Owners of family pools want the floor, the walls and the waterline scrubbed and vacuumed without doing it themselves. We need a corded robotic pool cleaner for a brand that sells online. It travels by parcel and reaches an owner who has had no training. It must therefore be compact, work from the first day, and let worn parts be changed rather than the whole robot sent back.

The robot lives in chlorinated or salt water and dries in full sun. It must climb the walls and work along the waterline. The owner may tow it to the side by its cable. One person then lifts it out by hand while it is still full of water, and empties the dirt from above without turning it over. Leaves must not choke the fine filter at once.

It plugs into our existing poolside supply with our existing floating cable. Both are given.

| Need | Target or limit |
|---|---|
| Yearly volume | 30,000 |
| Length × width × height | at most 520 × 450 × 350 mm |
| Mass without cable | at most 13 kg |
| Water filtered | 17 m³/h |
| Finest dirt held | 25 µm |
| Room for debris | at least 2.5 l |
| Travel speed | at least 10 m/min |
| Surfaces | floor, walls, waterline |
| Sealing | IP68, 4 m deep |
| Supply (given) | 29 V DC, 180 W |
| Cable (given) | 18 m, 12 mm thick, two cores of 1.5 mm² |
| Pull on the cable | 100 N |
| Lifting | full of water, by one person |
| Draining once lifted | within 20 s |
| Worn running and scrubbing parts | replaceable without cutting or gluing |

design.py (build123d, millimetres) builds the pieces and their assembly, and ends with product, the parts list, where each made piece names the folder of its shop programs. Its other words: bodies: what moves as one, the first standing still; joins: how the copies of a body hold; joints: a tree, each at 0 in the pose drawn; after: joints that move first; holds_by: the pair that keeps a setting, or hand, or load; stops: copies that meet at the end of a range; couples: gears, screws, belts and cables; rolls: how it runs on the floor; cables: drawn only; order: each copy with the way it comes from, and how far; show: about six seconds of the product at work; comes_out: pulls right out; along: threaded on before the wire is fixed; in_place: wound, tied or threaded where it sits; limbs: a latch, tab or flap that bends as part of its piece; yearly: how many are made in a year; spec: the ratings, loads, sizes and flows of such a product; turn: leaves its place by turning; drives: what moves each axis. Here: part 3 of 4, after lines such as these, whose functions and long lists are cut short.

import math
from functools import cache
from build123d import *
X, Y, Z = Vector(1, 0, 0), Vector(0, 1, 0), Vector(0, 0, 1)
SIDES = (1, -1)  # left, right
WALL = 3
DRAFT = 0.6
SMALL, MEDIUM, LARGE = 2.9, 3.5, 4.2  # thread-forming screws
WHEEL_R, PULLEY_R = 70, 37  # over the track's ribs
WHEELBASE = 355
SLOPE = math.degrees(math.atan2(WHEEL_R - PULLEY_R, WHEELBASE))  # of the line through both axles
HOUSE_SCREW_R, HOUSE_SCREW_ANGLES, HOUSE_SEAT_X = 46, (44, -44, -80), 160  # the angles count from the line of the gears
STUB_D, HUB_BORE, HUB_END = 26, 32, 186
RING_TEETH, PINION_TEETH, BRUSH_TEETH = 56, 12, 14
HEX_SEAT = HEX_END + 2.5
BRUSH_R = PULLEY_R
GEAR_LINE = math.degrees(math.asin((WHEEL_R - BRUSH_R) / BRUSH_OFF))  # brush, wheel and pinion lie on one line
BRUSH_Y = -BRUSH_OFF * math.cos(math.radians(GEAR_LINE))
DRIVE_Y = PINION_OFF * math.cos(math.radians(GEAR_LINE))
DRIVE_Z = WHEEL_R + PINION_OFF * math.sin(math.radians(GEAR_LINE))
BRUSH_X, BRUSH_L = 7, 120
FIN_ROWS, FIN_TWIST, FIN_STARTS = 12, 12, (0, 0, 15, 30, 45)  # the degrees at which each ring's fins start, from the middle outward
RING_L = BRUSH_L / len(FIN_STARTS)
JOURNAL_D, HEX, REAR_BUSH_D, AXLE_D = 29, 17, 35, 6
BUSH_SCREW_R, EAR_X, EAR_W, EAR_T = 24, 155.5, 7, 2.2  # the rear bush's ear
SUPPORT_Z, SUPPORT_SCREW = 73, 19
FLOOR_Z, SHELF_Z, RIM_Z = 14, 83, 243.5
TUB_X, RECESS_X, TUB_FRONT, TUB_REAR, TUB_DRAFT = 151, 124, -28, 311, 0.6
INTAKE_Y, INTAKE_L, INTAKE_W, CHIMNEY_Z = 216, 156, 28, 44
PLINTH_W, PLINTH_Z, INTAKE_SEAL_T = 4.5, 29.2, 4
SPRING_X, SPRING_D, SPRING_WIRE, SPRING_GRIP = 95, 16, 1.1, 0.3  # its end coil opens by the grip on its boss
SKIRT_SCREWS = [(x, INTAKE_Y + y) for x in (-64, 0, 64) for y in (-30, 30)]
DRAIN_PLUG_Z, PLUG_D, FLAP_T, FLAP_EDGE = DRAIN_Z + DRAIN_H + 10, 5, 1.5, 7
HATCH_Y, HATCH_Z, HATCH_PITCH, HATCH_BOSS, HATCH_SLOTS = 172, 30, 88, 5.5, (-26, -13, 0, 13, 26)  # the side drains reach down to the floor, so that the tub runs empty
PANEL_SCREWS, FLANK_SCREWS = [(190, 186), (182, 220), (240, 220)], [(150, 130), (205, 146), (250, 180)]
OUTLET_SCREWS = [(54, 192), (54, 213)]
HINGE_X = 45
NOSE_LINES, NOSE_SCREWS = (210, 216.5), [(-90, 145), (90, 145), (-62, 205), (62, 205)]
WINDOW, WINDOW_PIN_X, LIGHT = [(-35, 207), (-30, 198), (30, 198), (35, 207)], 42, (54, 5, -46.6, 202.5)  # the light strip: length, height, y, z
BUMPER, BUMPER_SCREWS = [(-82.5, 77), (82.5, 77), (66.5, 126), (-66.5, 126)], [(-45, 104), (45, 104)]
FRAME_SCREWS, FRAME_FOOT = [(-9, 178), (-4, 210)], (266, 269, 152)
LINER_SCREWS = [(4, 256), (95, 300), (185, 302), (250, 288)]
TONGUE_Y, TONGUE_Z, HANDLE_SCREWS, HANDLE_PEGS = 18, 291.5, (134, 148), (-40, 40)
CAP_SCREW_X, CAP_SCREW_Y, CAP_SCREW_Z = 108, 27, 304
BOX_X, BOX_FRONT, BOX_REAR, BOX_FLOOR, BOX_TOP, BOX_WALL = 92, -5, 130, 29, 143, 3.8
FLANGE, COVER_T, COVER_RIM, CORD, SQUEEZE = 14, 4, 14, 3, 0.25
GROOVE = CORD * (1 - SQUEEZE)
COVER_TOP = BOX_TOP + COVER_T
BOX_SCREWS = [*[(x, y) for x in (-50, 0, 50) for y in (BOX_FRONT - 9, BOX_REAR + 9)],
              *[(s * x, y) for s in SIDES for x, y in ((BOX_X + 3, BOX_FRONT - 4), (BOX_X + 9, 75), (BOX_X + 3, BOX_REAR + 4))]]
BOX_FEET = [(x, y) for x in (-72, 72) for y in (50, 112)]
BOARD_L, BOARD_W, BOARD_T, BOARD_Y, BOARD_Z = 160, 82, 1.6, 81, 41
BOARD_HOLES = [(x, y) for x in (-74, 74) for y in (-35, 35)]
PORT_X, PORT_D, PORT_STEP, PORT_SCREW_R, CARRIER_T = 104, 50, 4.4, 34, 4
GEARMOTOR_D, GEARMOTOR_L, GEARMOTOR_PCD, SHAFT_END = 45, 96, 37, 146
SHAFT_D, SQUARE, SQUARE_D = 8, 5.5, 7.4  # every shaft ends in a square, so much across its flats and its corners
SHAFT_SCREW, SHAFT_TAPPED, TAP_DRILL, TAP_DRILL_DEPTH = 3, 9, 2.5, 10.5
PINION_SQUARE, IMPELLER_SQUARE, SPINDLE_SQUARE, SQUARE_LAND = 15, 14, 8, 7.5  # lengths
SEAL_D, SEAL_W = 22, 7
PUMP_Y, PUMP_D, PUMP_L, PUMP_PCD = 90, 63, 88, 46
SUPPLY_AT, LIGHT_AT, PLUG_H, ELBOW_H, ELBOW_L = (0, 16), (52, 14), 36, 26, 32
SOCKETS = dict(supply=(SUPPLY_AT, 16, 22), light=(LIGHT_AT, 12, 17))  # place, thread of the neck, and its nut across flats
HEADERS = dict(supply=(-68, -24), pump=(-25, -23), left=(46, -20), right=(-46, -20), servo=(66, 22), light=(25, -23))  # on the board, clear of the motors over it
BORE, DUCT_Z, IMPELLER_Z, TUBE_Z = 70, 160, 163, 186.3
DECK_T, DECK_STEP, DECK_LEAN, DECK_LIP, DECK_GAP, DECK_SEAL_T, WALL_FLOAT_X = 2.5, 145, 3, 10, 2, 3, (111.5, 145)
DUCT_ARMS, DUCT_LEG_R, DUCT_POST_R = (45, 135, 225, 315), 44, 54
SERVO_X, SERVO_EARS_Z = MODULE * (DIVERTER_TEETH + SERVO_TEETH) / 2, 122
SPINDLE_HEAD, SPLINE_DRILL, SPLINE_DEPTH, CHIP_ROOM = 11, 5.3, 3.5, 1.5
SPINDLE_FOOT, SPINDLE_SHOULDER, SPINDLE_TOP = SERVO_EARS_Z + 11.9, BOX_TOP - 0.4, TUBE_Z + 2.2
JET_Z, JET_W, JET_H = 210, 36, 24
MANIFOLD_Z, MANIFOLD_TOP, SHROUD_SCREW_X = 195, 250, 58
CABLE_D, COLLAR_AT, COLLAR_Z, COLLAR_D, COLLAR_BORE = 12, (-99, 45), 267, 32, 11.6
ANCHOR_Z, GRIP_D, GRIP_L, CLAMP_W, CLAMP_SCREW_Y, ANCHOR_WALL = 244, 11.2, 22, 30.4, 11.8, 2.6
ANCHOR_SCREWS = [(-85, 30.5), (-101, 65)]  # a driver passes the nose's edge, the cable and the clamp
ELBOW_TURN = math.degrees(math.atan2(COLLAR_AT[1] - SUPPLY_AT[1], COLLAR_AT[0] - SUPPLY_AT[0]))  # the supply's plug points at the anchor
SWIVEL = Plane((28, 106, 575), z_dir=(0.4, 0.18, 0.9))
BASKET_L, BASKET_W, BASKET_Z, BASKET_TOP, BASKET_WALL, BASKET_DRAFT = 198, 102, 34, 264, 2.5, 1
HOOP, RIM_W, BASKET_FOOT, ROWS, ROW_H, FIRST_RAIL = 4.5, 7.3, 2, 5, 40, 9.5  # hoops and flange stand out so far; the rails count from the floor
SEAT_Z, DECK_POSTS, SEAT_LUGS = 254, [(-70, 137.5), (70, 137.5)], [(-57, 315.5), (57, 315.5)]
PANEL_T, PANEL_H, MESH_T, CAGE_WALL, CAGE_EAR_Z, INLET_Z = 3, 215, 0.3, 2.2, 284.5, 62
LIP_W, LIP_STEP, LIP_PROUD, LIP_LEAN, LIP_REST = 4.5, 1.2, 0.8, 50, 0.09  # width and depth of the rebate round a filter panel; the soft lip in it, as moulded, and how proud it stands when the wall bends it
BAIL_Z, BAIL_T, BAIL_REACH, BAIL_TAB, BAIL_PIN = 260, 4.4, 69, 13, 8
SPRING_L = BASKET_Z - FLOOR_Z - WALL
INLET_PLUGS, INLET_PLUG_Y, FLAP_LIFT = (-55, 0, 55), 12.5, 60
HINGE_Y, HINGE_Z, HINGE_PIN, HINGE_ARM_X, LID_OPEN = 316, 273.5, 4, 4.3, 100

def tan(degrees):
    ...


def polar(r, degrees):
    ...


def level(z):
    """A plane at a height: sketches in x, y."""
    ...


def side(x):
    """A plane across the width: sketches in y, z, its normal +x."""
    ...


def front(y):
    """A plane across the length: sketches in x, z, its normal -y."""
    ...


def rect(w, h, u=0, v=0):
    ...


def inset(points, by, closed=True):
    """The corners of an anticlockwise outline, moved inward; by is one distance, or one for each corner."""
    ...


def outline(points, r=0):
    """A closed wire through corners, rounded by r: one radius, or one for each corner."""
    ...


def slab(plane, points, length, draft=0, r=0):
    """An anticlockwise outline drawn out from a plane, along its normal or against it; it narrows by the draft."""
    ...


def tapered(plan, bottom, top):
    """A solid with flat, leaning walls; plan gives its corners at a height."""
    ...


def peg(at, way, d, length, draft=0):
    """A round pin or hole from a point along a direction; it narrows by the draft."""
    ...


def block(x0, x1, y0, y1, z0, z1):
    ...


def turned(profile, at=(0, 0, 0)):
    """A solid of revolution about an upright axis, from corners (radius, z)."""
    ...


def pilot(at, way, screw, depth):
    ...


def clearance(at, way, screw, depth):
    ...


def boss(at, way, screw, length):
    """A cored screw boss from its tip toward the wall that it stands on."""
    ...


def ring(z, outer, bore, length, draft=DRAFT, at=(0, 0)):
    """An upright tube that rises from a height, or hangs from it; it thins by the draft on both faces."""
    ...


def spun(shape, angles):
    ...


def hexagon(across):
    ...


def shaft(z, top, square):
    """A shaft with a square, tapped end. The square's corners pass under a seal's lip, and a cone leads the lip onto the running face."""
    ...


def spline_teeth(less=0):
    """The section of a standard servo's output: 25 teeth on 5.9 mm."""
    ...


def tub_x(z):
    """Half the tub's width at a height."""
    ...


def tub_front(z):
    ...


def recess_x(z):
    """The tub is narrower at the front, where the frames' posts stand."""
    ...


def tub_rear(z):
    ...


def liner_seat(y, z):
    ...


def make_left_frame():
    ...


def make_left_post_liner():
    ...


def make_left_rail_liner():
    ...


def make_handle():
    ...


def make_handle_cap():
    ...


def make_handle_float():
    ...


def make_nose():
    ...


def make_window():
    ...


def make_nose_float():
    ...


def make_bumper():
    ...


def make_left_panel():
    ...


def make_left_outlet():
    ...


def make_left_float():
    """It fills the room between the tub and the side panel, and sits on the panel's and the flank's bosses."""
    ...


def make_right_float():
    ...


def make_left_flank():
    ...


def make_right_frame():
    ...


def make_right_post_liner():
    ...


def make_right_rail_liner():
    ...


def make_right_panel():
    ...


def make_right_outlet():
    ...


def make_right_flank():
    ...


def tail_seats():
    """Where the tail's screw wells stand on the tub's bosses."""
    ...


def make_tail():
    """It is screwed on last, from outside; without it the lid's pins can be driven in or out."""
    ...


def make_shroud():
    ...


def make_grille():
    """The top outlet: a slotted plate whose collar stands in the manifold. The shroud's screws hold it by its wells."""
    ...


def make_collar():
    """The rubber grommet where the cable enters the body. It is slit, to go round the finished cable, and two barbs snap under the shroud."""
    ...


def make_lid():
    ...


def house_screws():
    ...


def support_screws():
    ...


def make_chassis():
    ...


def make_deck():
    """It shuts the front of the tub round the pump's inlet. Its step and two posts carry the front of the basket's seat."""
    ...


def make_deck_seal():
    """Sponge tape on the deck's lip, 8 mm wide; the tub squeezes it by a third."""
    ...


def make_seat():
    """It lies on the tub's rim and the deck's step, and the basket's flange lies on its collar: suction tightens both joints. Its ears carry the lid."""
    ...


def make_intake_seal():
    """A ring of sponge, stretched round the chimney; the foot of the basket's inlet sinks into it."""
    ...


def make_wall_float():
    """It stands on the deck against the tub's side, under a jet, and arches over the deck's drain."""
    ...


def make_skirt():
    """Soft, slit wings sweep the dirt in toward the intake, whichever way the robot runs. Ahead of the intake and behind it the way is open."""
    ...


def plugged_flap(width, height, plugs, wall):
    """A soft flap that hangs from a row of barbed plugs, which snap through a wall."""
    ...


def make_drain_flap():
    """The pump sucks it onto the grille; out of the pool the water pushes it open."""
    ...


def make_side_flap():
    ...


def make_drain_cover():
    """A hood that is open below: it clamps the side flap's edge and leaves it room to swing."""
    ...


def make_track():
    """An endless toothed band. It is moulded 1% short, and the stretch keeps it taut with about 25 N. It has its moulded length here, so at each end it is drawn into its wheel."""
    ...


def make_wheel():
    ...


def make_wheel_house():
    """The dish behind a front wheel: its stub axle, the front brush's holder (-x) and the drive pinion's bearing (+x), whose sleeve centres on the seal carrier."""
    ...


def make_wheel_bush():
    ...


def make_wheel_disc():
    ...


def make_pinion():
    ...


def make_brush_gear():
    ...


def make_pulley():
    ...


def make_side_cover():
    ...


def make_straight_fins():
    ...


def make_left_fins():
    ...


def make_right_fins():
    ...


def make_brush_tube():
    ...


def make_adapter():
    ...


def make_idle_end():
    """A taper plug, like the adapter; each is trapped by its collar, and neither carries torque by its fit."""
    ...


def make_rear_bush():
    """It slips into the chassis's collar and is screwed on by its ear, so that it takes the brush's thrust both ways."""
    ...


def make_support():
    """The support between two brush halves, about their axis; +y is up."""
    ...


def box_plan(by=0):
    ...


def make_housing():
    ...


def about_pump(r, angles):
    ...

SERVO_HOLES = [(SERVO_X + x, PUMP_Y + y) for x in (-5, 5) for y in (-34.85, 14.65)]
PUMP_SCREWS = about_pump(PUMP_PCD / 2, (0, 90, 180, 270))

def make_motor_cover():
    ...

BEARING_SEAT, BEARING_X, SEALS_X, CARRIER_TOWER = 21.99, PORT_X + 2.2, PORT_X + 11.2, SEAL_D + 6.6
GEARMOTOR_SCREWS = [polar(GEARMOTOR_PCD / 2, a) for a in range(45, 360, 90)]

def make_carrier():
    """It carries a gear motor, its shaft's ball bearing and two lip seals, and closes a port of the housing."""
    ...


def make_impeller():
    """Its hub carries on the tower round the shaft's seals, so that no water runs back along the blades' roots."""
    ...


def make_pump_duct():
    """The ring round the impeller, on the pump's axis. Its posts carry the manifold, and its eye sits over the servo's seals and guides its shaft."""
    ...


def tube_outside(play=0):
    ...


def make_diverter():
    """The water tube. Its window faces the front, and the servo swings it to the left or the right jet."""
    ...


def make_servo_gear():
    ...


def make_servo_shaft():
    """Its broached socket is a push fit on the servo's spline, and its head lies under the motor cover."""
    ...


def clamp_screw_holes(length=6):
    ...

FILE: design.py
@cache
def make_anchor():
    """The post that takes the cable's pull down to the motor unit, about the cable's axis. The cable lies in its groove, and bends away under the clamp."""
    high, wings = ANCHOR_Z - DUCT_Z - 1, rect(ANCHOR_WALL, CLAMP_W, -ANCHOR_WALL / 2, 0)
    with BuildPart() as anchor:
        add(peg((0, 0, ANCHOR_Z), -Z, GRIP_D + 2 * ANCHOR_WALL, high, -DRAFT) & block(-20, -1, -20, 20, DUCT_Z, ANCHOR_Z))
        add(slab(level(ANCHOR_Z), wings, -high, -DRAFT))
        add(peg((0, 0, ANCHOR_Z), -Z, GRIP_D, high, DRAFT), mode=Mode.SUBTRACT)
        add(slab(level(DUCT_Z), rect(29, 45, 4.9, 2.6), 3.5, DRAFT, r=4))
        add([*clamp_screw_holes(), *(clearance(Vector(*at, DUCT_Z) - COLLAR_AT, Z, MEDIUM, 4) for at in ANCHOR_SCREWS)], mode=Mode.SUBTRACT)
    return anchor.part


@cache
def make_clamp():
    """Screwed home on the anchor, it squeezes the cable by 0.8 mm and sinks three teeth into its sheath. The cable runs along y."""
    r, end = GRIP_D / 2, GRIP_L / 2 + 1
    bore = turned([(0, -end), (r, -end), *((r - bite, y + k) for y in (-7, 0, 7) for bite, k in ((0, -1.2), (0.8, -0.3), (0.8, 0.3), (0, 1.2))), (r, end), (0, end)])
    with BuildPart() as clamp:
        add([slab(level(0), rect(CLAMP_W + 1, GRIP_L), WALL, DRAFT, r=2), peg((0, -end, 0), Y, GRIP_D + 4.8, 2 * end) & slab(level(0), rect(CLAMP_W, GRIP_L), 10, DRAFT)])
        add([peg((s * CLAMP_SCREW_Y, 0, 0), Z, 6.5, 8, DRAFT) for s in SIDES])
        add([bore.rotate(Axis.X, 90), *(pilot((s * CLAMP_SCREW_Y, 0, 0), Z, SMALL, 8) for s in SIDES)], mode=Mode.SUBTRACT)
    return clamp.part


def jet_core(s, length=0):
    """The passage to a side jet, about the pump's axis; length carries it on outside."""
    end = tub_x(MANIFOLD_Z) - WALL - 0.3
    return slab(side(s * (end + length)), inset(rect(JET_W, JET_H, 0, JET_Z), -length * tan(DRAFT)), -s * (end + length - 20), DRAFT, r=3 + length * tan(DRAFT))


def manifold_bore():
    return tube_outside(0.6) + peg((0, 0, MANIFOLD_TOP), -Z, BORE, 30, DRAFT)


@cache
def make_manifold():
    end = tub_x(MANIFOLD_Z) - WALL - 0.3
    with BuildPart() as manifold:
        add([peg((0, 0, MANIFOLD_Z), Z, BORE + 12, JET_H + 9, DRAFT), peg((0, 0, MANIFOLD_TOP), -Z, BORE + 5.4, 25, -DRAFT)])
        add(slab(level(MANIFOLD_Z), rect(2 * end, JET_W + 5.6), JET_Z + JET_H / 2 + 2.5 - MANIFOLD_Z, DRAFT))
        add(spun(slab(level(MANIFOLD_Z), rect(24, 11, 47.5, 0), 3.5, DRAFT, r=5), DUCT_ARMS))
        add([boss((s * SHROUD_SCREW_X, 0, MANIFOLD_TOP), -Z, MEDIUM, MANIFOLD_TOP - JET_Z - JET_H / 2 - 2) for s in SIDES])
        add([manifold_bore(), jet_core(1), jet_core(-1), *(clearance((*polar(DUCT_POST_R, a), MANIFOLD_Z), Z, MEDIUM, 4) for a in DUCT_ARMS)], mode=Mode.SUBTRACT)
    return manifold.part


@cache
def make_board():
    with BuildPart() as board:
        add(slab(level(0), rect(BOARD_L, BOARD_W), BOARD_T, r=4))
        add([peg((*at, 0), Z, 3.2, BOARD_T) for at in BOARD_HOLES], mode=Mode.SUBTRACT)
    return board.part


# ---------------------------------------------------------------- filter basket, about the intake's middle

BASKET_FLOOR = BASKET_Z + BASKET_WALL
CAGE_GAP = BASKET_WALL + PANEL_T + 2.8  # from the basket's outer face to the coarse cage's
CAGE_TOP = BASKET_FLOOR + PANEL_H + WALL
INLET_WALL = 3  # from the intake slot to the inside of the basket's inlet
SPRUE_Y = -32


def basket_plan(depth, z):
    """The basket's outline at a height, depth inside its outer face."""
    return inset(rect(BASKET_L, BASKET_W), depth - (z - BASKET_Z) * tan(BASKET_DRAFT))


def basket_body(depth, z, top):
    """A tapered box, depth inside the basket's outer face."""
    box = tapered(lambda h: basket_plan(depth, h), z, top)
    return box.fillet(max(3.5 - depth, 1), box.edges().sort_by(Axis.Z)[4:8])


def hoop(z, top):
    """A rib round the basket, before its edge is cut; it thins outward."""
    less = 12 * tan(DRAFT)
    return Solid.make_loft([level(h) * outline(basket_plan(depth, z)) for h, depth in ((z - less / 2, 2), (z + less / 2, -10), (top - less, -10), (top, 2))], ruled=True)


def basket_windows(length, width):
    """Rows of openings through all four walls: two bays in the long sides, one in the short ones."""
    long_bays = [(s * (length / 4 - 4), length / 2 - 14) for s in SIDES]
    return [slab(plane, rect(w, ROW_H - 6, u, BASKET_FLOOR + FIRST_RAIL + ROW_H * (k + 0.5)), 30, r=3)
            for plane, bays in ((side(length / 2 - 12), [(0, width - 22)]), (side(-length / 2 - 18), [(0, width - 22)]), (front(width / 2 + 18), long_bays), (front(12 - width / 2), long_bays))
            for k in range(ROWS) for u, w in bays]


def inlet(by, top):
    return slab(level(BASKET_Z), inset(rect(INTAKE_L, INTAKE_W), -INLET_WALL - by), top - BASKET_Z, DRAFT, r=6 + by)


@cache
def make_basket():
    """It hangs by its flange. Hoops on its rails bear the pressure across the cloth, and upright ribs lead them through the seat's collar."""
    rails, middle, tall = [BASKET_FLOOR + FIRST_RAIL + ROW_H * k for k in range(1, ROWS)], (BASKET_Z + SEAT_Z) / 2 + 1, SEAT_Z - BASKET_Z
    ribs = [*(slab(front(1 - BASKET_W / 2), rect(2.4, tall, k * (BASKET_L / 2 - 6), middle), 12, DRAFT) for k in (-1, 0, 1)),
            *(slab(side(BASKET_L / 2 - 1), rect(2.4, tall, s * (BASKET_W / 2 - 6), middle), 12, DRAFT) for s in SIDES)]
    foot = rect(INTAKE_L + 2 * INLET_WALL, INTAKE_W + 2 * INLET_WALL)
    with BuildPart() as basket:
        add([basket_body(0, BASKET_Z, BASKET_TOP), hoop(BASKET_Z - 1, BASKET_FLOOR), *(hoop(z - BASKET_WALL / 2, z + BASKET_WALL / 2) for z in rails), *(r for rib in ribs for r in spun(rib, (0, 180)))])
        add(basket_body(-HOOP, BASKET_Z, BASKET_TOP + 1), mode=Mode.INTERSECT)
        add(hoop(SEAT_Z, SEAT_Z + BASKET_WALL) & basket_body(-RIM_W, SEAT_Z - 10, BASKET_TOP))
        add(basket_body(BASKET_WALL, BASKET_FLOOR, BASKET_TOP + 1), mode=Mode.SUBTRACT)
        add(basket_windows(BASKET_L, BASKET_W), mode=Mode.SUBTRACT)
        kerb = inset(rect(BASKET_L, BASKET_W), BASKET_WALL + PANEL_T + 0.3)  # it holds the filter panels' lower edges
        add(slab(level(BASKET_FLOOR), kerb, 7, DRAFT, r=1) - slab(level(BASKET_FLOOR), inset(kerb, 1.9), 7, -DRAFT, r=1))
        # the inlet, with a foot that presses on the intake's seal and leads it onto the chimney, and a pip for the sprue
        add([inlet(BASKET_WALL, INLET_Z), peg((0, SPRUE_Y, BASKET_Z), -Z, 5, BASKET_FOOT, 3)])
        add(slab(level(BASKET_Z), inset(foot, -BASKET_WALL), -BASKET_FOOT, 3, r=6 + BASKET_WALL) - slab(level(BASKET_Z), foot, -BASKET_FOOT, -20, r=6))
        add([inlet(0, INLET_Z - BASKET_WALL), slab(level(BASKET_Z), rect(INTAKE_L - 4, 22, 0, -4), 40, r=4), peg((-120, 0, BAIL_Z), X, 3.3, 240)], mode=Mode.SUBTRACT)
        add([peg((x, INLET_PLUG_Y, INLET_Z), -Z, PLUG_D, BASKET_WALL) for x in INLET_PLUGS], mode=Mode.SUBTRACT)
    return basket.part


def panel_outline(width):
    flare = PANEL_H * tan(BASKET_DRAFT)
    return [(-width / 2, 0), (width / 2, 0), (width / 2 + flare, PANEL_H), (-width / 2 - flare, PANEL_H)]


LONG_PANEL, SHORT_PANEL = BASKET_L - 2 * (BASKET_WALL + PANEL_T) - 0.8, BASKET_W - 2 * BASKET_WALL - 1.4


def filter_mesh(width, margin=3):
    with BuildPart() as mesh:
        add(slab(level(0), inset(panel_outline(width), margin), MESH_T, r=3))
    return mesh.part


def filter_panel(width, bays):
    """A ribbed frame that is moulded onto its mesh. The mesh faces the dirty side, so that the flow presses it onto the ribs."""
    wide = (width - 10) / bays
    with BuildPart() as panel:
        add([slab(level(0), panel_outline(width), PANEL_T - LIP_STEP, r=1), slab(level(1), inset(panel_outline(width), LIP_W), PANEL_T - 1, r=0.5)])  # its lip stands in the rebate
        add([slab(level(0), rect(wide - 4, ROW_H - 4, (i - (bays - 1) / 2) * wide, FIRST_RAIL + (k + 0.5) * ROW_H), PANEL_T, r=2) for i in range(bays) for k in range(ROWS)], mode=Mode.SUBTRACT)
        add(filter_mesh(width), mode=Mode.SUBTRACT)
    return panel.part


@cache
def make_long_panel():
    return filter_panel(LONG_PANEL, 4)


@cache
def make_short_panel():
    return filter_panel(SHORT_PANEL, 2)


@cache
def make_long_mesh():
    return filter_mesh(LONG_PANEL)


@cache
def make_short_mesh():
    return filter_mesh(SHORT_PANEL)


def panel_lip(width, proud=LIP_REST):
    """A soft lip that is moulded onto the rebate round a panel's outer face. It leans outward, so that the dirty water presses it onto the basket's wall.
    It is drawn bent, as it lies there; with LIP_PROUD it has its moulded form."""
    rim, step, high = panel_outline(width), PANEL_T - LIP_STEP, LIP_STEP + proud - 0.2
    upright = math.cos(math.radians(LIP_LEAN)) * high / (LIP_STEP + LIP_PROUD - 0.2)  # it keeps its length when it bends
    cone = lambda by: slab(level(step + 0.2), inset(rim, by), high, -math.degrees(math.acos(upright)), r=LIP_W + 0.5 - by)
    with BuildPart() as lip:
        add(slab(level(step), rim, 0.5, r=1) - slab(level(step), inset(rim, LIP_W), 0.5, r=0.5))
        add(cone(LIP_W - 1.3) - cone(LIP_W - 1.3 + 0.46 / upright))
    return lip.part


@cache
def make_long_lip():
    return panel_lip(LONG_PANEL)


@cache
def make_short_lip():
    return panel_lip(SHORT_PANEL)


@cache
def make_cage():
    """The coarse first stage. Its flange holds the four fine panels down, and ribs under it keep their tops at the basket's wall. It is lifted out by two ears, which reach up under the shut lid."""
    wedge = tapered(lambda z: basket_plan(CAGE_GAP + 0.2 if z < CAGE_TOP - 5 else BASKET_WALL + PANEL_T + 0.1, z), CAGE_TOP - 9, CAGE_TOP - 2.5)
    x, ear = basket_plan(CAGE_GAP, CAGE_TOP)[2][0], [(-20, CAGE_TOP), (20, CAGE_TOP), (14, CAGE_EAR_Z), (-14, CAGE_EAR_Z)]
    with BuildPart() as cage:
        add([basket_body(CAGE_GAP, BASKET_FLOOR, CAGE_TOP), basket_body(BASKET_WALL + 0.4, CAGE_TOP - WALL + 0.2, CAGE_TOP)])
        add([wedge & slab(level(CAGE_TOP - 10), rect(*size), 9) for size in ((2, 200, -60, 0), (2, 200, 0, 0), (2, 200, 60, 0), (300, 2, 0, -25), (300, 2, 0, 25))])
        add(basket_body(CAGE_GAP + CAGE_WALL, BASKET_FLOOR - 1, CAGE_TOP + 1), mode=Mode.SUBTRACT)
        add(basket_windows(BASKET_L - 2 * CAGE_GAP, BASKET_W - 2 * CAGE_GAP), mode=Mode.SUBTRACT)
        add(spun(slab(side(x - 3), ear, 6, r=[0, 0, 8, 8]) & slab(level(CAGE_TOP), rect(2.8, 60, x, 0), 40, DRAFT), (0, 180)))
    return cage.part


@cache
def make_long_screen():
    return filter_mesh(BASKET_L - 2 * (CAGE_GAP + CAGE_WALL), 5)


@cache
def make_short_screen():
    return filter_mesh(BASKET_W - 2 * (CAGE_GAP + CAGE_WALL), 5)


@cache
def make_inlet_flap():
    """The flow lifts it; when the pump stops it keeps the dirt in the basket."""
    with BuildPart() as flap:
        with Locations(Plane((0, INTAKE_Y + INLET_PLUG_Y, INLET_Z), x_dir=-X, z_dir=-Z).location):
            add(plugged_flap(INTAKE_L + 8, 39, INLET_PLUGS, BASKET_WALL))
    return flap.part


BAIL_X = BASKET_L / 2 + (BASKET_TOP - BASKET_Z) * tan(BASKET_DRAFT) + 0.4  # the inside of its legs


def bail_holes(length=BAIL_T + 2):
    return [peg((s * (BAIL_X - 1), 0, 0), X * s, 3, length) for s in SIDES]


@cache
def make_bail():
    """The basket's handle, about its pivots. It lies folded on the flange, outside the basket's rim, and leaves the way free for cage and panels."""
    low, reach, x = SEAT_Z + BASKET_WALL - BAIL_Z, BAIL_REACH, BAIL_X + BAIL_T
    with BuildPart() as bail:
        add(slab(level(low), rect(2 * x, reach + 3.2, 0, (reach - 3.2) / 2), -2 * low, DRAFT, r=[0, 0, 14, 14]))
        add(slab(level(low), rect(2 * BAIL_X, reach + 20, 0, (reach - 20) / 2 - BAIL_T), -2 * low, -DRAFT, r=[0, 0, 14 - BAIL_T, 14 - BAIL_T]), mode=Mode.SUBTRACT)
        add(slab(level(low), rect(2 * x, 11, 0, reach - 7), 2.6) & slab(level(low), rect(2 * x - 2, 2 * reach - 2), 3, r=13))  # a web stiffens the grip
        add(slab(front(reach), [(-36, 0), (36, 0), (28, BAIL_TAB), (-28, BAIL_TAB)], BAIL_T, r=[0, 0, 6, 6]) & slab(level(0), rect(80, 3, 0, reach - BAIL_T / 2), BAIL_TAB, DRAFT))  # a tab for the fingers stands above the rim
        add([slab(side(-x - 1), [(-4, s * 0.7), (-4, s * 4), (0, s * 4)][::-s], 2 * x + 2) for s in SIDES] + bail_holes(), mode=Mode.SUBTRACT)
    return bail.part


# ---------------------------------------------------------------- bought parts

@cache
def make_screw(d, length, machine=False):
    """A pan-head screw with a cross recess: thread-forming, or ISO 7045."""
    head, high = ({3: 5.6, 4: 8}[d], 0.78 * d) if machine else (round(1.9 * d, 1), 0.83 * d)
    tip = [(0.39 * d, -length), (d / 2, 0.12 * d - length)] if machine else [(0.1 * d, -length), (d / 2, 0.8 * d - length)]
    with BuildPart() as screw:
        add(turned([(0, -length), *tip, (d / 2, 0), (head / 2, 0), (head / 2, 0.55 * high), (0.33 * head, high), (0, high)]))
        add(spun(block(-0.28 * head, 0.28 * head, -0.11 * d, 0.11 * d, 0.45 * high, high), (0, 90)), mode=Mode.SUBTRACT)
    return screw.part


@cache
def make_pin(d, length):
    r, c = d / 2, 0.12 * d
    with BuildPart() as pin:
        add(turned([(0, 0), (r - c, 0), (r, c), (r, length - c), (r - c, length), (0, length)]))
    return pin.part


@cache
def make_ring(outer, bore, length):
    """A bearing's ring, or the room that a spring takes."""
    with BuildPart() as part:
        add(ring(0, outer, bore, length, 0))
    return part.part


@cache
def make_o_ring(bore, cord):
    with BuildPart() as o_ring:
        Torus((bore + cord) / 2, cord / 2)
    return o_ring.part


@cache
def make_housing_seal():
    path = outline(box_plan(0.5), 11.5)
    with BuildPart() as seal:
        add(Solid.sweep(Face(Wire.make_circle(CORD / 2, Plane(path @ 0, z_dir=path % 0))), path))
    return seal.part


@cache
def make_lip_seal():
    r, h, w = SHAFT_D / 2, (SEAL_D - SHAFT_D) / 2, SEAL_W
    case = [(0.93, 0), (1, 0.1), (1, 0.9), (0.93, 1), (0.76, 1), (0.72, 0.95), (0.72, 0.28)]
    lip = [(0.3, 0.28), (0.25, 0.42), (0.3, 0.56), (0.3, 0.76), (0.36, 0.8), (0.36, 0.88), (0.3, 0.95), (0.23, 0.95), (0, 0.72), (0.205, 0.28), (0.22, 0)]
    with BuildPart() as seal:
        add(turned([*[(r + a * h, b * w) for a, b in case], *[(r + a * w, b * w) for a, b in lip]]))
    return seal.part


@cache
def make_gearmotor():
    """Gearbox face on z = 0; behind it the gearbox, the motor's can and the cap over its Hall sensor."""
    r, end = GEARMOTOR_D / 2, -GEARMOTOR_L
    with BuildPart() as motor:
        add(turned([(0, end), (r - 3, end), (r - 3, end + 8), (r - 0.4, end + 9), (r - 0.4, -35), (r, -35), (r, 0), (SEAL_D / 2 - 0.05, 0), (SEAL_D / 2 - 0.05, 2), (4.1, 2), (4.1, -8), (0, -8)]))
        add(block(-6, 6, -6, 6, end - 3, end))
        add([peg((*at, 0), -Z, 3, 8) for at in GEARMOTOR_SCREWS], mode=Mode.SUBTRACT)
    return motor.part


@cache
def make_motor_shaft(length, square):
    """A motor's stainless shaft, from its face on."""
    with BuildPart() as part:
        add(shaft(-7.9, length, square))
    return part.part


@cache
def make_pump_motor():
    r, end = PUMP_D / 2, -PUMP_L
    with BuildPart() as motor:
        add(turned([(0, end), (13, end), (13, end + 3), (r - 2, end + 3), (r, end + 5), (r, end + 16), (r - 0.5, end + 16), (r - 0.5, -9), (r, -9), (r, 0), (7, 0), (7, 2), (4.1, 2), (4.1, -8), (0, -8)]))
        add([block(x - 2.4, x + 2.4, -22.4, -21.6, end - 1, end + 4) for x in (-8, 8)])
        add([peg((x, y - PUMP_Y, 0), -Z, 4, 9) for x, y in PUMP_SCREWS], mode=Mode.SUBTRACT)
    return motor.part

@cache
def make_servo():
    with BuildPart() as case:
        add([slab(level(-26.7), rect(40.4, 20, -10.1, 0), 36.7, r=1), slab(level(0), rect(54.5, 20, -10.1, 0), 2.5, r=1.6), peg((0, 0, 10), Z, 13, 1.6), peg((-8, 0, 10), Z, 10, 1.6)])
        add([peg((y - PUMP_Y, x - SERVO_X, 0), Z, 4.4, 3) for x, y in SERVO_HOLES] + [peg((0, 0, 9.6), Z, 6.2, 3)], mode=Mode.SUBTRACT)
    return case.part


@cache
def make_servo_output():
    with BuildPart() as output:
        add(slab(level(9.7), spline_teeth(), SPINDLE_FOOT + SPLINE_DEPTH - SERVO_EARS_Z - 9.7))
    return output.part


@cache
def make_socket(neck):
    """A two-pole panel socket: a threaded neck through the cover, and a thread 2 mm larger for the plug's collar."""
    r = neck / 2
    with BuildPart() as socket:
        add(turned([(0, -14), (r - 3, -14), (r - 3, -10), (r, -10), (r, 0), (r + 3.5, 0), (r + 3.5, 3), (r + 1, 3), (r + 1, 13), (r - 2, 13), (r - 2, 5), (0, 5)]))
    return socket.part


@cache
def make_plug(neck, angled=False):
    r = neck / 2
    with BuildPart() as plug:
        add(turned([(0, 5.2), (r - 2.1, 5.2), (r - 2.1, 13), (r + 1, 13), (r + 1, 4), (r + 3, 4), (r + 3, 19), (r + 1.5, 20), (r + 1, 30), (r - 1, PLUG_H), (0, PLUG_H)]))
        if angled:
            add(peg((0, 0, ELBOW_H), X, CABLE_D + 4, ELBOW_L, 2))
    return plug.part


@cache
def make_lock_nut(d, across):
    with BuildPart() as nut:
        add(slab(level(0), hexagon(across), -4.5))
        add(peg((0, 0, 0), -Z, d, 5), mode=Mode.SUBTRACT)
    return nut.part


@cache
def make_light():
    length, height, _, _ = LIGHT
    with BuildPart() as light:
        add(slab(level(0), rect(length, height), -7))
        add([peg((x, 0, 0), -Z, 3.6, 0.5) for x in (-20, -7, 7, 20)], mode=Mode.SUBTRACT)
    return light.part


@cache
def make_swivel():
    with BuildPart() as swivel:
        add(turned([(0, 14), (9, 14), (9, 0), (15, 0), (16, 3), (16, 12), (14, 14), (14, 58), (11, 64), (9, 78), (0, 78)]))
        add(spun(block(15.2, 17, -1.5, 1.5, 0, 13), range(0, 360, 45)), mode=Mode.SUBTRACT)
    return swivel.part


@cache
def make_swivel_rotor():
    with BuildPart() as rotor:
        add(turned([(0, -26), (6.5, -26), (7.5, -8), (8.9, -6), (8.9, 13.8), (0, 13.8)]))
    return rotor.part


# ---------------------------------------------------------------- assembly

def toward(at, way, x_dir=None):
    """A place whose z axis points that way; a screw's shank points against it."""
    return Plane(at, x_dir=x_dir, z_dir=way).location


def axles(y, z, angle=0, x=0):
    """The left and the right place on an axis across the robot, turned by an angle and moved outward by x."""
    return [toward((s * x, y, z), X * s, (0, *polar(1, angle))) for s in SIDES]


def from_inside(holes, x=tub_x):
    """Screws that go outward through the tub's left and right wall."""
    return [toward((s * (x(z) - WALL), y, z), -X * s) for s in SIDES for y, z in holes]


def on_tub_side(y, z, out):
    """The left and the right place on the tub's leaning side, with y up."""
    return [toward((s * tub_x(z), y, z), (s, 0, -tan(TUB_DRAFT)), Y * s) * Pos(0, 0, out) for s in SIDES]


def in_basket(across, ways, depth=BASKET_WALL + 0.1):
    """Places for filter panels and screens, which lean like the basket's walls, that deep inside its outer face."""
    foot = across / 2 + BASKET_WALL * tan(BASKET_DRAFT) - depth
    return [toward(Vector(0, INTAKE_Y, BASKET_FLOOR) + way * foot, Z * tan(BASKET_DRAFT) - way, way.cross(Z)) for way in ways]


def fins_at(k, s):
    """The place of a brush's k-th ring of fins."""
    return Location((0, 0, BRUSH_X + k * RING_L), s * FIN_STARTS[k])


def above(points, z):
    return [Pos(x, y, z) for x, y in points]


def below(points, z):
    return [toward((x, y, z), -Z) for x, y in points]


if __name__ == "__main__":
    turn = GEAR_LINE + SLOPE  # from the line of the gears to the line of the axles
    wheels, pulleys, houses = axles(0, WHEEL_R, -SLOPE), axles(WHEELBASE, PULLEY_R, -SLOPE), axles(0, WHEEL_R, GEAR_LINE)
    pinions, carriers = axles(DRIVE_Y, DRIVE_Z, GEAR_LINE - turn * RING_TEETH / PINION_TEETH), axles(DRIVE_Y, DRIVE_Z, 135)
    brushes = axles(BRUSH_Y, BRUSH_R, GEAR_LINE - turn * RING_TEETH / BRUSH_TEETH) + pulleys
    supports, bushes = [axles(y, BRUSH_R)[0] for y in (BRUSH_Y, WHEELBASE)], axles(WHEELBASE, PULLEY_R, 90)
    pump, servo, basket, bail = Pos(0, PUMP_Y), Pos(SERVO_X, PUMP_Y), Pos(0, INTAKE_Y), Pos(0, INTAKE_Y, BAIL_Z)
    servo_case, socket, light_socket = Location((SERVO_X, PUMP_Y, SERVO_EARS_Z), 90), *(Pos(*at, DUCT_Z) for at, _, _ in SOCKETS.values())
    long_panels, short_panels = ([place * Pos(0, 0, PANEL_T) * Rot(0, 180, 0) for place in in_basket(*wall)] for wall in ((BASKET_W, (Y, -Y)), (BASKET_L, (X, -X))))
    anchor, grip, lean = Pos(*COLLAR_AT), ANCHOR_Z - GRIP_L / 2, GRIP_L / 2 * tan(DRAFT)
    out = lambda places, *xs: [place * Pos(0, 0, x) for place in places for x in xs]
    gearmotor_screws = [place * Pos(*at, PORT_X + CARRIER_T) for place in carriers for at in GEARMOTOR_SCREWS]
    small, medium, large, long = make_screw(SMALL, 9.5), make_screw(MEDIUM, 13), make_screw(LARGE, 13), make_screw(LARGE, 16)
    assembly = Compound(children=[
        Location() * make_chassis(),  # Chassis-1
        Pos(0, INTAKE_Y, FLOOR_Z) * make_skirt(),  # Skirt-1
        toward((0, tub_rear(DRAIN_PLUG_Z), DRAIN_PLUG_Z), (0, -1, tan(TUB_DRAFT)), X) * make_drain_flap(),  # Drain flap-1
        *[place * make_side_flap() for place in on_tub_side(HATCH_Y, HATCH_Z, 0)],  # Side flap
        *[place * make_drain_cover() for place in on_tub_side(HATCH_Y, HATCH_Z, 1)],  # Drain cover
        *[Pos(s * SPRING_X, INTAKE_Y, FLOOR_Z + WALL) * make_ring(SPRING_D, SPRING_D - 2 * SPRING_WIRE, SPRING_L) for s in SIDES],  # Basket spring
        Location() * make_bumper(),  # Bumper-1
        Location() * make_nose(),  # Nose-1
        Location() * make_window(),  # Window-1
        toward((0, LIGHT[2], LIGHT[3]), -Y, X) * make_light(),  # Status light-1
        Location() * make_nose_float(),  # Nose float-1
        Location() * make_left_frame(),  # Left frame-1
        Location() * make_right_frame(),  # Right frame-1
        Location() * make_left_post_liner(),  # Left post liner-1
        Location() * make_right_post_liner(),  # Right post liner-1
        Location() * make_left_rail_liner(),  # Left rail liner-1
        Location() * make_right_rail_liner(),  # Right rail liner-1
        Location() * make_left_panel(),  # Left panel-1
        Location() * make_right_panel(),  # Right panel-1
        Location() * make_left_outlet(),  # Left outlet-1
        Location() * make_right_outlet(),  # Right outlet-1
        Location() * make_left_flank(),  # Left flank-1
        Location() * make_right_flank(),  # Right flank-1
        Location() * make_left_float(),  # Left float-1
        Location() * make_right_float(),  # Right float-1
        Location() * make_deck(),  # Deck-1
        Location() * make_deck_seal(),  # Deck seal-1
        Location() * make_seat(),  # Basket seat-1
        Pos(0, 0, PLINTH_Z) * make_intake_seal(),  # Intake seal-1
        *[side(x).location * make_wall_float() for x in (WALL_FLOAT_X[0], -WALL_FLOAT_X[1])],  # Wall float
        Location() * make_handle_float(),  # Handle float-1
        Location() * make_handle(),  # Handle-1
        Location() * make_handle_cap(),  # Handle cap-1
        Location() * make_tail(),  # Tail-1
        Location() * make_shroud(),  # Shroud-1
        Location() * make_grille(),  # Grille-1
        Location() * make_collar(),  # Cable collar-1
        anchor * make_anchor(),  # Cable anchor-1
        anchor * toward((lean, 0, grip), (1, 0, tan(DRAFT)), Y) * make_clamp(),  # Cable clamp-1
        Location() * make_lid(),  # Lid-1
        *[toward((s * HINGE_X - 7, HINGE_Y, HINGE_Z), X) * make_pin(HINGE_PIN, 14) for s in SIDES],  # Hinge pin
        # running gear
        *[place * make_track() for place in wheels],  # Track
        *[place * make_wheel() for place in wheels],  # Wheel
        *[place * make_side_cover() for place in wheels],  # Side cover
        *[place * make_wheel_house() for place in houses],  # Wheel house
        *[place * make_wheel_bush() for place in houses],  # Wheel bush
        *[place * make_wheel_disc() for place in houses],  # Wheel disc
        *[place * make_pinion() for place in pinions],  # Pinion
        *[place * make_brush_gear() for place in brushes[:2]],  # Brush gear
        *[place * make_pulley() for place in pulleys],  # Pulley
        *[place * make_rear_bush() for place in bushes],  # Rear bush
        *[place * fins_at(k, s) * make_straight_fins() for place, s in zip(brushes, SIDES * 2) for k in (0, 4)],  # Straight fins
        *[place * fins_at(k, 1) * make_left_fins() for place in brushes[::2] for k in (1, 2, 3)],  # Left fins
        *[place * fins_at(k, -1) * make_right_fins() for place in brushes[1::2] for k in (1, 2, 3)],  # Right fins
        *[place * make_brush_tube() for place in brushes],  # Brush tube
        *[place * make_adapter() for place in brushes],  # Brush adapter
        *[place * make_idle_end() for place in brushes],  # Brush end
        *[place * make_support() for place in supports],  # Brush support
        *[place * make_pin(AXLE_D, 40) for place in out(supports, -20)],  # Brush axle
        # motor unit
        Location() * make_housing(),  # Motor housing-1
        Location() * make_motor_cover(),  # Motor cover-1
        Pos(0, 0, BOX_TOP - GROOVE + CORD / 2) * make_housing_seal(),  # Housing seal-1
        Pos(0, BOARD_Y, BOARD_Z) * make_board(),  # Control board-1
        *[place * make_carrier() for place in carriers],  # Seal carrier
        *[place * make_o_ring(PORT_D, 2.5) for place in out(carriers, PORT_X - PORT_STEP + 1.6)],  # Carrier O-ring
        *[place * make_gearmotor() for place in out(carriers, PORT_X)],  # Gear motor
        *[place * make_motor_shaft(SHAFT_END - PORT_X, PINION_SQUARE) for place in out(pinions, PORT_X)],  # Gear motor shaft
        *[place * make_ring(22, 13, 7) for place in out(carriers, BEARING_X)],  # Bearing outer ring
        *[place * make_ring(12.5, SHAFT_D, 7) for place in out(carriers, BEARING_X)],  # Bearing inner ring
        *[place * make_lip_seal() for place in out(carriers, SEALS_X, SEALS_X + SEAL_W) + out([pump, servo], COVER_TOP, COVER_TOP + SEAL_W)],  # Lip seal
        pump * Pos(0, 0, BOX_TOP) * make_pump_motor(),  # Pump motor-1
        pump * Pos(0, 0, BOX_TOP) * make_motor_shaft(IMPELLER_Z + IMPELLER_SQUARE - BOX_TOP, IMPELLER_SQUARE),  # Pump motor shaft-1
        servo_case * make_servo(),  # Servo-1
        servo * Pos(0, 0, SERVO_EARS_Z) * make_servo_output(),  # Servo output-1
        servo * make_servo_shaft(),  # Servo shaft-1
        socket * make_socket(SOCKETS["supply"][1]),  # Supply socket-1
        socket * Rot(0, 0, ELBOW_TURN) * make_plug(SOCKETS["supply"][1], True),  # Supply plug-1
        socket * Pos(0, 0, -COVER_T) * make_lock_nut(*SOCKETS["supply"][1:]),  # Supply nut-1
        light_socket * make_socket(SOCKETS["light"][1]),  # Light socket-1
        light_socket * make_plug(SOCKETS["light"][1]),  # Light plug-1
        light_socket * Pos(0, 0, -COVER_T) * make_lock_nut(*SOCKETS["light"][1:]),  # Light nut-1
        # pump and jets
        pump * make_impeller(),  # Impeller-1
        pump * make_pump_duct(),  # Pump duct-1
        pump * make_diverter(),  # Diverter-1
        servo * make_servo_gear(),  # Servo gear-1
        pump * make_manifold(),  # Manifold-1
        # filter basket
        basket * make_basket(),  # Basket-1
        *[place * make_long_panel() for place in long_panels],  # Long filter panel
        *[place * make_long_mesh() for place in long_panels],  # Long mesh
        *[place * make_short_panel() for place in short_panels],  # Short filter panel
        *[place * make_short_mesh() for place in short_panels],  # Short mesh
        *[place * make_long_lip() for place in long_panels],  # Long lip
        *[place * make_short_lip() for place in short_panels],  # Short lip
        basket * make_cage(),  # Cage-1
        *[place * make_long_screen() for place in in_basket(BASKET_W, (Y, -Y), CAGE_GAP + CAGE_WALL)],  # Long screen
        *[place * make_short_screen() for place in in_basket(BASKET_L, (X, -X), CAGE_GAP + CAGE_WALL)],  # Short screen
        Location() * make_inlet_flap(),  # Inlet flap-1
        bail * make_bail(),  # Bail-1
        *[bail * toward((s * (BAIL_X - BASKET_WALL - 0.5), 0, 0), X * s) * make_pin(3, BAIL_PIN) for s in SIDES],  # Bail pin
        SWIVEL.location * make_swivel(),  # Swivel-1
        SWIVEL.location * make_swivel_rotor(),  # Swivel rotor-1
        # screws
        *[place * medium for place in below(SKIRT_SCREWS, FLOOR_Z - 2.5)],  # Skirt screw
        *[place * Pos(k * HATCH_PITCH / 2, 0) * make_screw(MEDIUM, 9.5) for place in on_tub_side(HATCH_Y, HATCH_Z, HATCH_BOSS + 2.5) for k in (-1, 1)],  # Drain cover screw
        *[toward((x, tub_front(z) + WALL, z), Y) * medium for x, z in NOSE_SCREWS],  # Nose screw
        *[toward((x, tub_front(z) + WALL, z), Y) * large for x, z in BUMPER_SCREWS],  # Bumper screw
        *[toward(at + Y * 2.5, Y) * medium for at in tail_seats()],  # Tail screw
        *[place * medium for place in above(DECK_POSTS + SEAT_LUGS, RIM_Z + DECK_T)],  # Seat screw
        *[place * medium for place in above(ANCHOR_SCREWS, DUCT_Z + 3.5)],  # Anchor screw
        *[anchor * toward((-ANCHOR_WALL - lean, s * CLAMP_SCREW_Y, grip), -X) * small for s in SIDES],  # Clamp screw
        *[toward((s * CAP_SCREW_X, CAP_SCREW_Y, CAP_SCREW_Z), Y) * small for s in SIDES],  # Cap screw
        *[place * small for place in from_inside(OUTLET_SCREWS)],  # Outlet screw
        *[place * medium for place in from_inside(FLANK_SCREWS)],  # Flank screw
        *[place * medium for place in from_inside(PANEL_SCREWS)],  # Panel screw
        *[place * long for place in from_inside(FRAME_SCREWS, recess_x)],  # Frame screw
        *[toward((s * (FRAME_FOOT[2] - 2.5), *FRAME_FOOT[:2]), -X * s) * medium for s in SIDES],  # Frame foot screw
        *[toward((s * (liner_seat(y, z) - 2), y, z), -X * s) * small for s in SIDES for y, z in LINER_SCREWS],  # Liner screw
        *[Pos(s * x, TONGUE_Y, TONGUE_Z + 4.05) * medium for s in SIDES for x in HANDLE_SCREWS],  # Handle screw
        *[Pos(s * SHROUD_SCREW_X, PUMP_Y, MANIFOLD_TOP + 5) * medium for s in SIDES],  # Shroud screw
        *[place * medium for place in below([(0, y) for y in support_screws()], SUPPORT_Z - 3.5)],  # Support screw
        *[toward((s * (HOUSE_SEAT_X + 2.5), y, z), X * s) * large for s in SIDES for y, z in house_screws()],  # Wheel house screw
        *[place * long for place in out(houses, HUB_END + 3.2)],  # Wheel screw
        *[place * make_screw(SHAFT_SCREW, 10, True) for place in out(pinions, SHAFT_END + WALL) + out([pump], IMPELLER_Z + IMPELLER_SQUARE + WALL) + out([servo], SPINDLE_TOP + 2.5)],  # Shaft screw
        *[place * medium for place in out(brushes, HEX_SEAT)],  # Brush screw
        *[place * Pos(BUSH_SCREW_R, 0, EAR_X + EAR_T) * small for place in bushes],  # Bush screw
        *[place * large for place in below(BOX_FEET, FLOOR_Z)],  # Foot screw
        *[place * long for place in above(BOX_SCREWS, COVER_TOP)],  # Cover screw
        *[Pos(x, BOARD_Y + y, BOARD_Z + BOARD_T) * small for x, y in BOARD_HOLES],  # Board screw
        *[place * Pos(k * PORT_SCREW_R, 0, PORT_X + CARRIER_T) * large for place in carriers for k in (-1, 1)],  # Carrier screw
        *[place * make_screw(3, 10, True) for place in gearmotor_screws],  # Gear motor screw
        *[place * make_screw(4, 12, True) for place in above(PUMP_SCREWS, COVER_TOP)],  # Pump screw
        *[place * medium for place in below(SERVO_HOLES, SERVO_EARS_Z)],  # Servo screw
        *[place * medium for place in above(about_pump(DUCT_LEG_R, DUCT_ARMS), DUCT_Z + 3.5)],  # Duct screw
        *[place * medium for place in above(about_pump(DUCT_POST_R, DUCT_ARMS), MANIFOLD_Z + 3.5)],  # Manifold screw
    ])


# ---------------------------------------------------------------- the product

BLUE, GREY, DARK, PALE, WHITE = "#3565c0 plastic", "#7d8794 plastic", "#3a3d44 plastic", "#b0b0b8 plastic", "white plastic"
POM, EPDM = "acetal (POM)", "rubber EPDM"
MADE = {("ASA", BLUE): ["Nose", "Left panel", "Right panel", "Shroud", "Lid"],
        ("PP-GF30", GREY): ["Left frame", "Right frame", "Left post liner", "Right post liner", "Left rail liner", "Right rail liner"],
        ("ASA", GREY): ["Left flank", "Right flank", "Tail"],
        ("ASA", DARK): ["Bumper", "Left outlet", "Right outlet", "Grille", "Drain cover"],
        ("ASA", PALE): ["Side cover"],
        ("PC", "#2c2490 plastic"): ["Window"],
        ("PP-GF30", DARK): ["Chassis", "Handle", "Handle cap", "Wheel house", "Brush support", "Brush tube", "Basket seat", "Pump duct", "Manifold", "Cable anchor", "Cable clamp"],
        ("PP-GF30", PALE): ["Basket"],
        ("ABS", DARK): ["Deck"],
        ("PBT-GF30", "black plastic"): ["Motor housing", "Motor cover", "Seal carrier", "Impeller"],
        ("PBT-GF30", PALE): ["Wheel", "Pulley"],
        (POM, WHITE): ["Pinion", "Brush gear", "Wheel bush", "Wheel disc", "Rear bush", "Diverter", "Servo gear"],
        (POM, DARK): ["Brush adapter", "Brush end"],
        ("ABS", PALE): ["Long filter panel", "Short filter panel", "Cage"],
        ("ABS", BLUE): ["Bail"],
        ("fabric", "white cloth"): ["Long mesh", "Short mesh", "Long screen", "Short screen"],
        ("TPU", PALE): ["Track"],
        ("TPE", "#888c94 plastic"): ["Straight fins", "Left fins", "Right fins"],
        ("TPE", DARK): ["Skirt", "Drain flap", "Inlet flap", "Long lip", "Short lip"],
        (EPDM, "black rubber"): ["Side flap", "Cable collar"],
        ("foam", "white foam"): ["Nose float", "Left float", "Right float", "Wall float", "Handle float"],
        ("foam", "black foam"): ["Intake seal"],
        ("stainless steel 316", "stainless steel"): ["Basket spring"],
        ("FR4", "green"): ["Control board"]}
SCREWS = {"TAPPING 2.9x9.5": ["Outlet", "Liner", "Board", "Cap", "Clamp", "Bush"], "TAPPING 3.5x9.5": ["Drain cover"],
          "TAPPING 3.5x13": ["Skirt", "Nose", "Tail", "Flank", "Panel", "Frame foot", "Handle", "Shroud", "Support", "Brush", "Servo", "Duct", "Manifold", "Seat", "Anchor"],
          "TAPPING 4.2x13": ["Bumper", "Wheel house", "Foot", "Carrier"], "TAPPING 4.2x16": ["Frame", "Wheel", "Cover"],
          "ISO7045 M3x10": ["Shaft"]}  # these turn with their shafts, and go in with thread locker
GEARMOTOR = "planetary gear motor 45 mm, 24 V 25 W, 27:1, 130 rpm, 1.0 N m, with Hall sensor and a square-ended 8 mm shaft"
PUMP_MOTOR = "DC motor 63 mm, 24 V 80 W, 2800 rpm, 0.27 N m, on two ball bearings, with a square-ended 8 mm shaft"
SERVO = "standard servo 40 x 20, 5 V 5 W, 1 N m, 270 degrees, 25-tooth spline"
CABLE_SWIVEL = "sealed cable swivel with two slip rings, 30 V 8 A"
STAINLESS = {"material": "stainless steel 316", "finish": "stainless steel"}
UP, DOWN, AHEAD, BEHIND = [0, 0, 1], [0, 0, -1], [0, -1, 0], [0, 1, 0]
HANDS = [("left", 1, 1), ("right", -1, 2)]  # name, side and the number of its copies
CORES, ELBOW_WAY, CABLE_BEND = ((-1, "red rubber"), (1, "black rubber")), Vector(*polar(1, ELBOW_TURN)), 38
SUPPLY_LOOP = [(-14, 17, 134), (-48, 32, 134), (-72, 66, 132), (-76, 104, 124), (-72, 116, 96), (-72, 100, 70), (-74, 82, 92), (-72, 64, 92)]
PUMP_LOOP = [(-34, 57, 92), (-42, 70, 122), (-44, 102, 126), (-42, 114, 96), (-44, 96, 72), (-40, 72, 76)]
SERVO_LOOP = [(68, 117, 106), (56, 110, 126), (54, 78, 124), (54, 64, 94), (62, 70, 72), (66, 90, 74)]
LIGHT_LOOP = [(50, 28, 133), (46, 60, 134), (42, 98, 132), (40, 114, 104), (42, 100, 74), (42, 74, 78)]


def thread(male, d, pitch, x, y, z0, z1):
    return {"male": male, "d": d, "pitch": pitch, "from": [x, y, z0], "to": [x, y, z1]}


def tapped_end(z):
    return [thread(False, SHAFT_SCREW, 0.5, 0, 0, z, z - SHAFT_TAPPED)]


def connector(name, shape, rating, grams):
    """A sealed socket in the motor cover, with its nut and its plug."""
    _, d, _ = SOCKETS[name.lower()]
    nylon = {"material": "PA6", "finish": "black plastic"}
    return {f"{name} socket": {"bought": f"IP68 panel socket M{d} with its O-ring, two poles, {rating}", **nylon, "grams": grams, "threads": [thread(True, d, 1.5, 0, 0, 0, -10), thread(True, d + 2, 1, 0, 0, 4, 13)]},
            f"{name} plug": {"bought": f"IP68 {shape} plug with screw collar, moulded onto its cable, two poles, {rating}", **nylon, "grams": 1.5 * grams, "threads": [thread(False, d + 2, 1, 0, 0, 4, 13)]},
            f"{name} nut": {"bought": f"lock nut M{d} x 1.5", **nylon, "grams": 1, "threads": [thread(False, d, 1.5, 0, 0, 0, -4.5)]}}


def copies(name, count, set_=1):
    """The names of a piece's first, second, ... set of so many copies."""
    return [f"{name}-{count * (set_ - 1) + k}" for k in range(1, count + 1)]


def put(names, way=None, travel=40):
    return {"put": [names] if isinstance(names, str) else names, **({"from": way, "travel": travel} if way else {})}


def lead_in(names, *moves):
    """A step whose pieces need several moves, listed from their place outward."""
    return {**put(names), "path": list(moves)}


def group(name, *steps):
    return {"group": name, "steps": list(steps)}


def hinge(name, at, axis, on="frame", **more):
    return {"name": name, "type": "hinge", "on": on, "moves": name, "at": list(at), "axis": list(axis), **more}


def fins(hand, k):
    """The rings on brush k, from the middle outward. Brushes 1 and 2 are in front, 3 and 4 behind."""
    inner, outer = copies("Straight fins", 2, k)
    return [inner, *copies(f"{hand.title()} fins", 3, (k + 1) // 2), outer]


def roller(hand, k):
    """The copies of brush k that turn together."""
    return [*fins(hand, k), *(f"{name}-{k}" for name in ("Brush tube", "Brush end", "Brush adapter", "Brush screw")), f"Brush gear-{k}" if k < 3 else f"Pulley-{k - 2}"]


def lead(d, finish, *points):
    return {"d": d, "finish": finish, "through": [["frame", list(p[:3]), *([list(p[3])] if p[3:] else [])] for p in points]}


def header(name, dx=0):
    """Where a lead ends on the board."""
    return HEADERS[name][0] + dx, BOARD_Y + HEADERS[name][1], BOARD_Z + BOARD_T + 7, DOWN


def drive_steps(hand, s, n):
    out, inward = [s, 0, 0], [-s, 0, 0]
    return [group(f"{hand} drive", put(f"Seal carrier-{n}"), put([f"Bearing outer ring-{n}", f"Bearing inner ring-{n}"], inward, 25),
                  put([f"Gear motor-{n}", f"Gear motor shaft-{n}"], inward, 60), put(copies("Gear motor screw", 4, n), out),
                  *(put(seal, out) for seal in copies("Lip seal", 2, n)), put(f"Carrier O-ring-{n}", inward, 110)),
            put(f"@{hand} drive", out, 110), put(copies("Carrier screw", 2, n), out)]


def shell_steps(hand, s, n):
    out, inward, name = [s, 0, 0], [-s, 0, 0], hand.title()
    return [put(f"Side flap-{n}", out), put(f"Drain cover-{n}", out), put(copies("Drain cover screw", 2, n), out),
            put(f"{name} float-1", out), put(f"{name} flank-1", out), put(copies("Flank screw", 3, n), inward, 20)]


def side_steps(hand, s, n):
    out, inward, name = [s, 0, 0], [-s, 0, 0], hand.title()
    return [group(f"{hand} side", put(f"{name} frame-1"), put([f"{name} post liner-1", f"{name} rail liner-1"], inward), put(copies("Liner screw", 4, n), inward, 20),
                  put(f"{name} panel-1", inward, 80), put(f"Frame foot screw-{n}", inward)),
            put(f"@{hand} side", out, 120), put(copies("Panel screw", 3, n), inward, 20), lead_in(copies("Frame screw", 2, n), [-52 * s, 0, 0], [0, 58, 0], [0, 0, 160])]


def brush_steps(row, n):
    halves = [(hand, s, 2 * n - 2 + k) for hand, s, k in HANDS]
    return [*(group(f"brush {k}", put(f"Brush tube-{k}"), *(put(name, [s, 0, 0], 130) for name in fins(hand, k)), put(f"Brush end-{k}", [-s, 0, 0])) for hand, s, k in halves),
            group(f"{row} brushes", put(f"Brush support-{n}"), put(f"Brush axle-{n}", [1, 0, 0]), *(put(f"@brush {k}", [s, 0, 0]) for hand, s, k in halves)),
            put(f"@{row} brushes", DOWN, 90), put(copies("Support screw", 2, n), DOWN, 80), *(put(f"Brush adapter-{k}", [s, 0, 0], 80) for hand, s, k in halves)]


def track_steps(hand, s, n):
    names = [f"Wheel house-{n}", copies("Wheel house screw", 3, n), f"Wheel bush-{n}", f"Pinion-{n}", f"Shaft screw-{n}", f"Brush gear-{n}", f"Brush screw-{n}", f"Wheel-{n}",
             f"Wheel disc-{n}", f"Wheel screw-{n}", f"Rear bush-{n}", f"Bush screw-{n}", f"Pulley-{n}", f"Brush screw-{n + 2}", f"Track-{n}", f"Side cover-{n}"]
    return [put(name, [s, 0, 0], 70) for name in names]


product = {
    "name": "Robotic pool cleaner",
    "yearly": 30000,
    "pieces": {
        **{name: {"folder": name.lower().replace(" ", "_"), "material": material, "finish": finish} for (material, finish), names in MADE.items() for name in names},
        **{f"{name} screw": {"bought": size, **STAINLESS} for size, names in SCREWS.items() for name in names},
        "Servo shaft": {"folder": "servo_shaft", **STAINLESS, "threads": tapped_end(SPINDLE_TOP)},
        "Gear motor": {"bought": GEARMOTOR, "material": "steel", "finish": "zinc steel", "grams": 680, "threads": [thread(False, 3, 0.5, *at, 0, -8) for at in GEARMOTOR_SCREWS]},
        "Gear motor shaft": {"bought": GEARMOTOR, **STAINLESS, "grams": 18, "threads": tapped_end(SHAFT_END - PORT_X)},
        "Pump motor": {"bought": PUMP_MOTOR, "material": "steel", "finish": "zinc steel", "grams": 1250, "threads": [thread(False, 4, 0.7, x, y - PUMP_Y, 0, -9) for x, y in PUMP_SCREWS]},
        "Pump motor shaft": {"bought": PUMP_MOTOR, **STAINLESS, "grams": 15, "threads": tapped_end(IMPELLER_Z + IMPELLER_SQUARE - BOX_TOP)},
        # the servo and the three motors stay dry in the sealed housing; only their shafts are wet
        "Servo": {"bought": SERVO, "material": "PA6", "finish": "black plastic", "grams": 54},
        "Servo output": {"bought": SERVO, "material": "brass", "finish": "brass", "grams": 1},
        "Bearing outer ring": {"bought": "BEARING 608"},
        "Bearing inner ring": {"bought": "BEARING 608"},
        "Lip seal": {"bought": "rotary shaft seal 8 x 22 x 7, type A, rubber-cased, nbr, with a garter spring of stainless steel 316", "material": "rubber NBR", "finish": "black rubber", "grams": 5},
        "Deck seal": {"bought": f"self-adhesive closed-cell EPDM sponge tape {DECK_LIP - 2} x {DECK_SEAL_T}", "material": "foam", "finish": "black foam", "grams": 3},
        "Carrier O-ring": {"bought": "ORING 50x2.5", "material": EPDM},
        "Housing seal": {"bought": "O-ring 195 x 3, EPDM", "material": EPDM, "finish": "black rubber", "grams": 5},
        **{f"{name} screw": {"bought": f"self-sealing pan-head screw M{d} x {length}, with an O-ring under its head", **STAINLESS, "grams": grams, "threads": [thread(True, d, pitch, 0, 0, 0, -length)]}
           for name, d, pitch, length, grams in (("Gear motor", 3, 0.5, 10, 0.8), ("Pump", 4, 0.7, 12, 1.8))},
        **connector("Supply", "right-angle", "30 V 10 A", 12), **connector("Light", "straight", "30 V 2 A", 6),
        "Status light": {"bought": "potted LED bar, blue, 5 V 0.3 W, IP68", "material": "PC", "finish": "#6a5cff plastic", "grams": 4},
        "Swivel": {"bought": CABLE_SWIVEL, "material": POM, "finish": WHITE, "grams": 55},
        "Swivel rotor": {"bought": CABLE_SWIVEL, "material": POM, "finish": WHITE, "grams": 15},
        # the ridges of their grooves bite into the plastic; the pins are drawn plain
        "Hinge pin": {"bought": "centre-grooved pin ISO 8742 4 x 14", **STAINLESS},
        "Bail pin": {"bought": f"half-grooved pin ISO 8745 3 x {BAIL_PIN}", **STAINLESS},
        "Brush axle": {"bought": "centre-grooved pin ISO 8742 6 x 40", **STAINLESS},
    },
    "bodies": {
        "frame": ["Chassis-1"],
        **{name: parts for hand, s, n in HANDS for name, parts in (
            (f"{hand} wheel", [f"Wheel-{n}"]), (f"{hand} pinion", [f"Pinion-{n}", f"Gear motor shaft-{n}", f"Bearing inner ring-{n}", f"Shaft screw-{n}"]),
            (f"{hand} front brush", roller(hand, n)), (f"{hand} rear brush", roller(hand, n + 2)))},
        "impeller": ["Impeller-1", "Pump motor shaft-1", "Shaft screw-3"],
        "diverter": ["Diverter-1"],
        "servo": ["Servo output-1", "Servo shaft-1", "Servo gear-1", "Shaft screw-4"],
        "lid": ["Lid-1"],
        "basket": ["Basket-1", "Inlet flap-1", *(c for size in ("Long", "Short") for name in ("filter panel", "mesh", "lip") for c in copies(f"{size} {name}", 2))],
        "cage": ["Cage-1", *copies("Long screen", 2), *copies("Short screen", 2)],
        "bail": ["Bail-1", *copies("Bail pin", 2)],
        "swivel": ["Swivel-1"],
    },
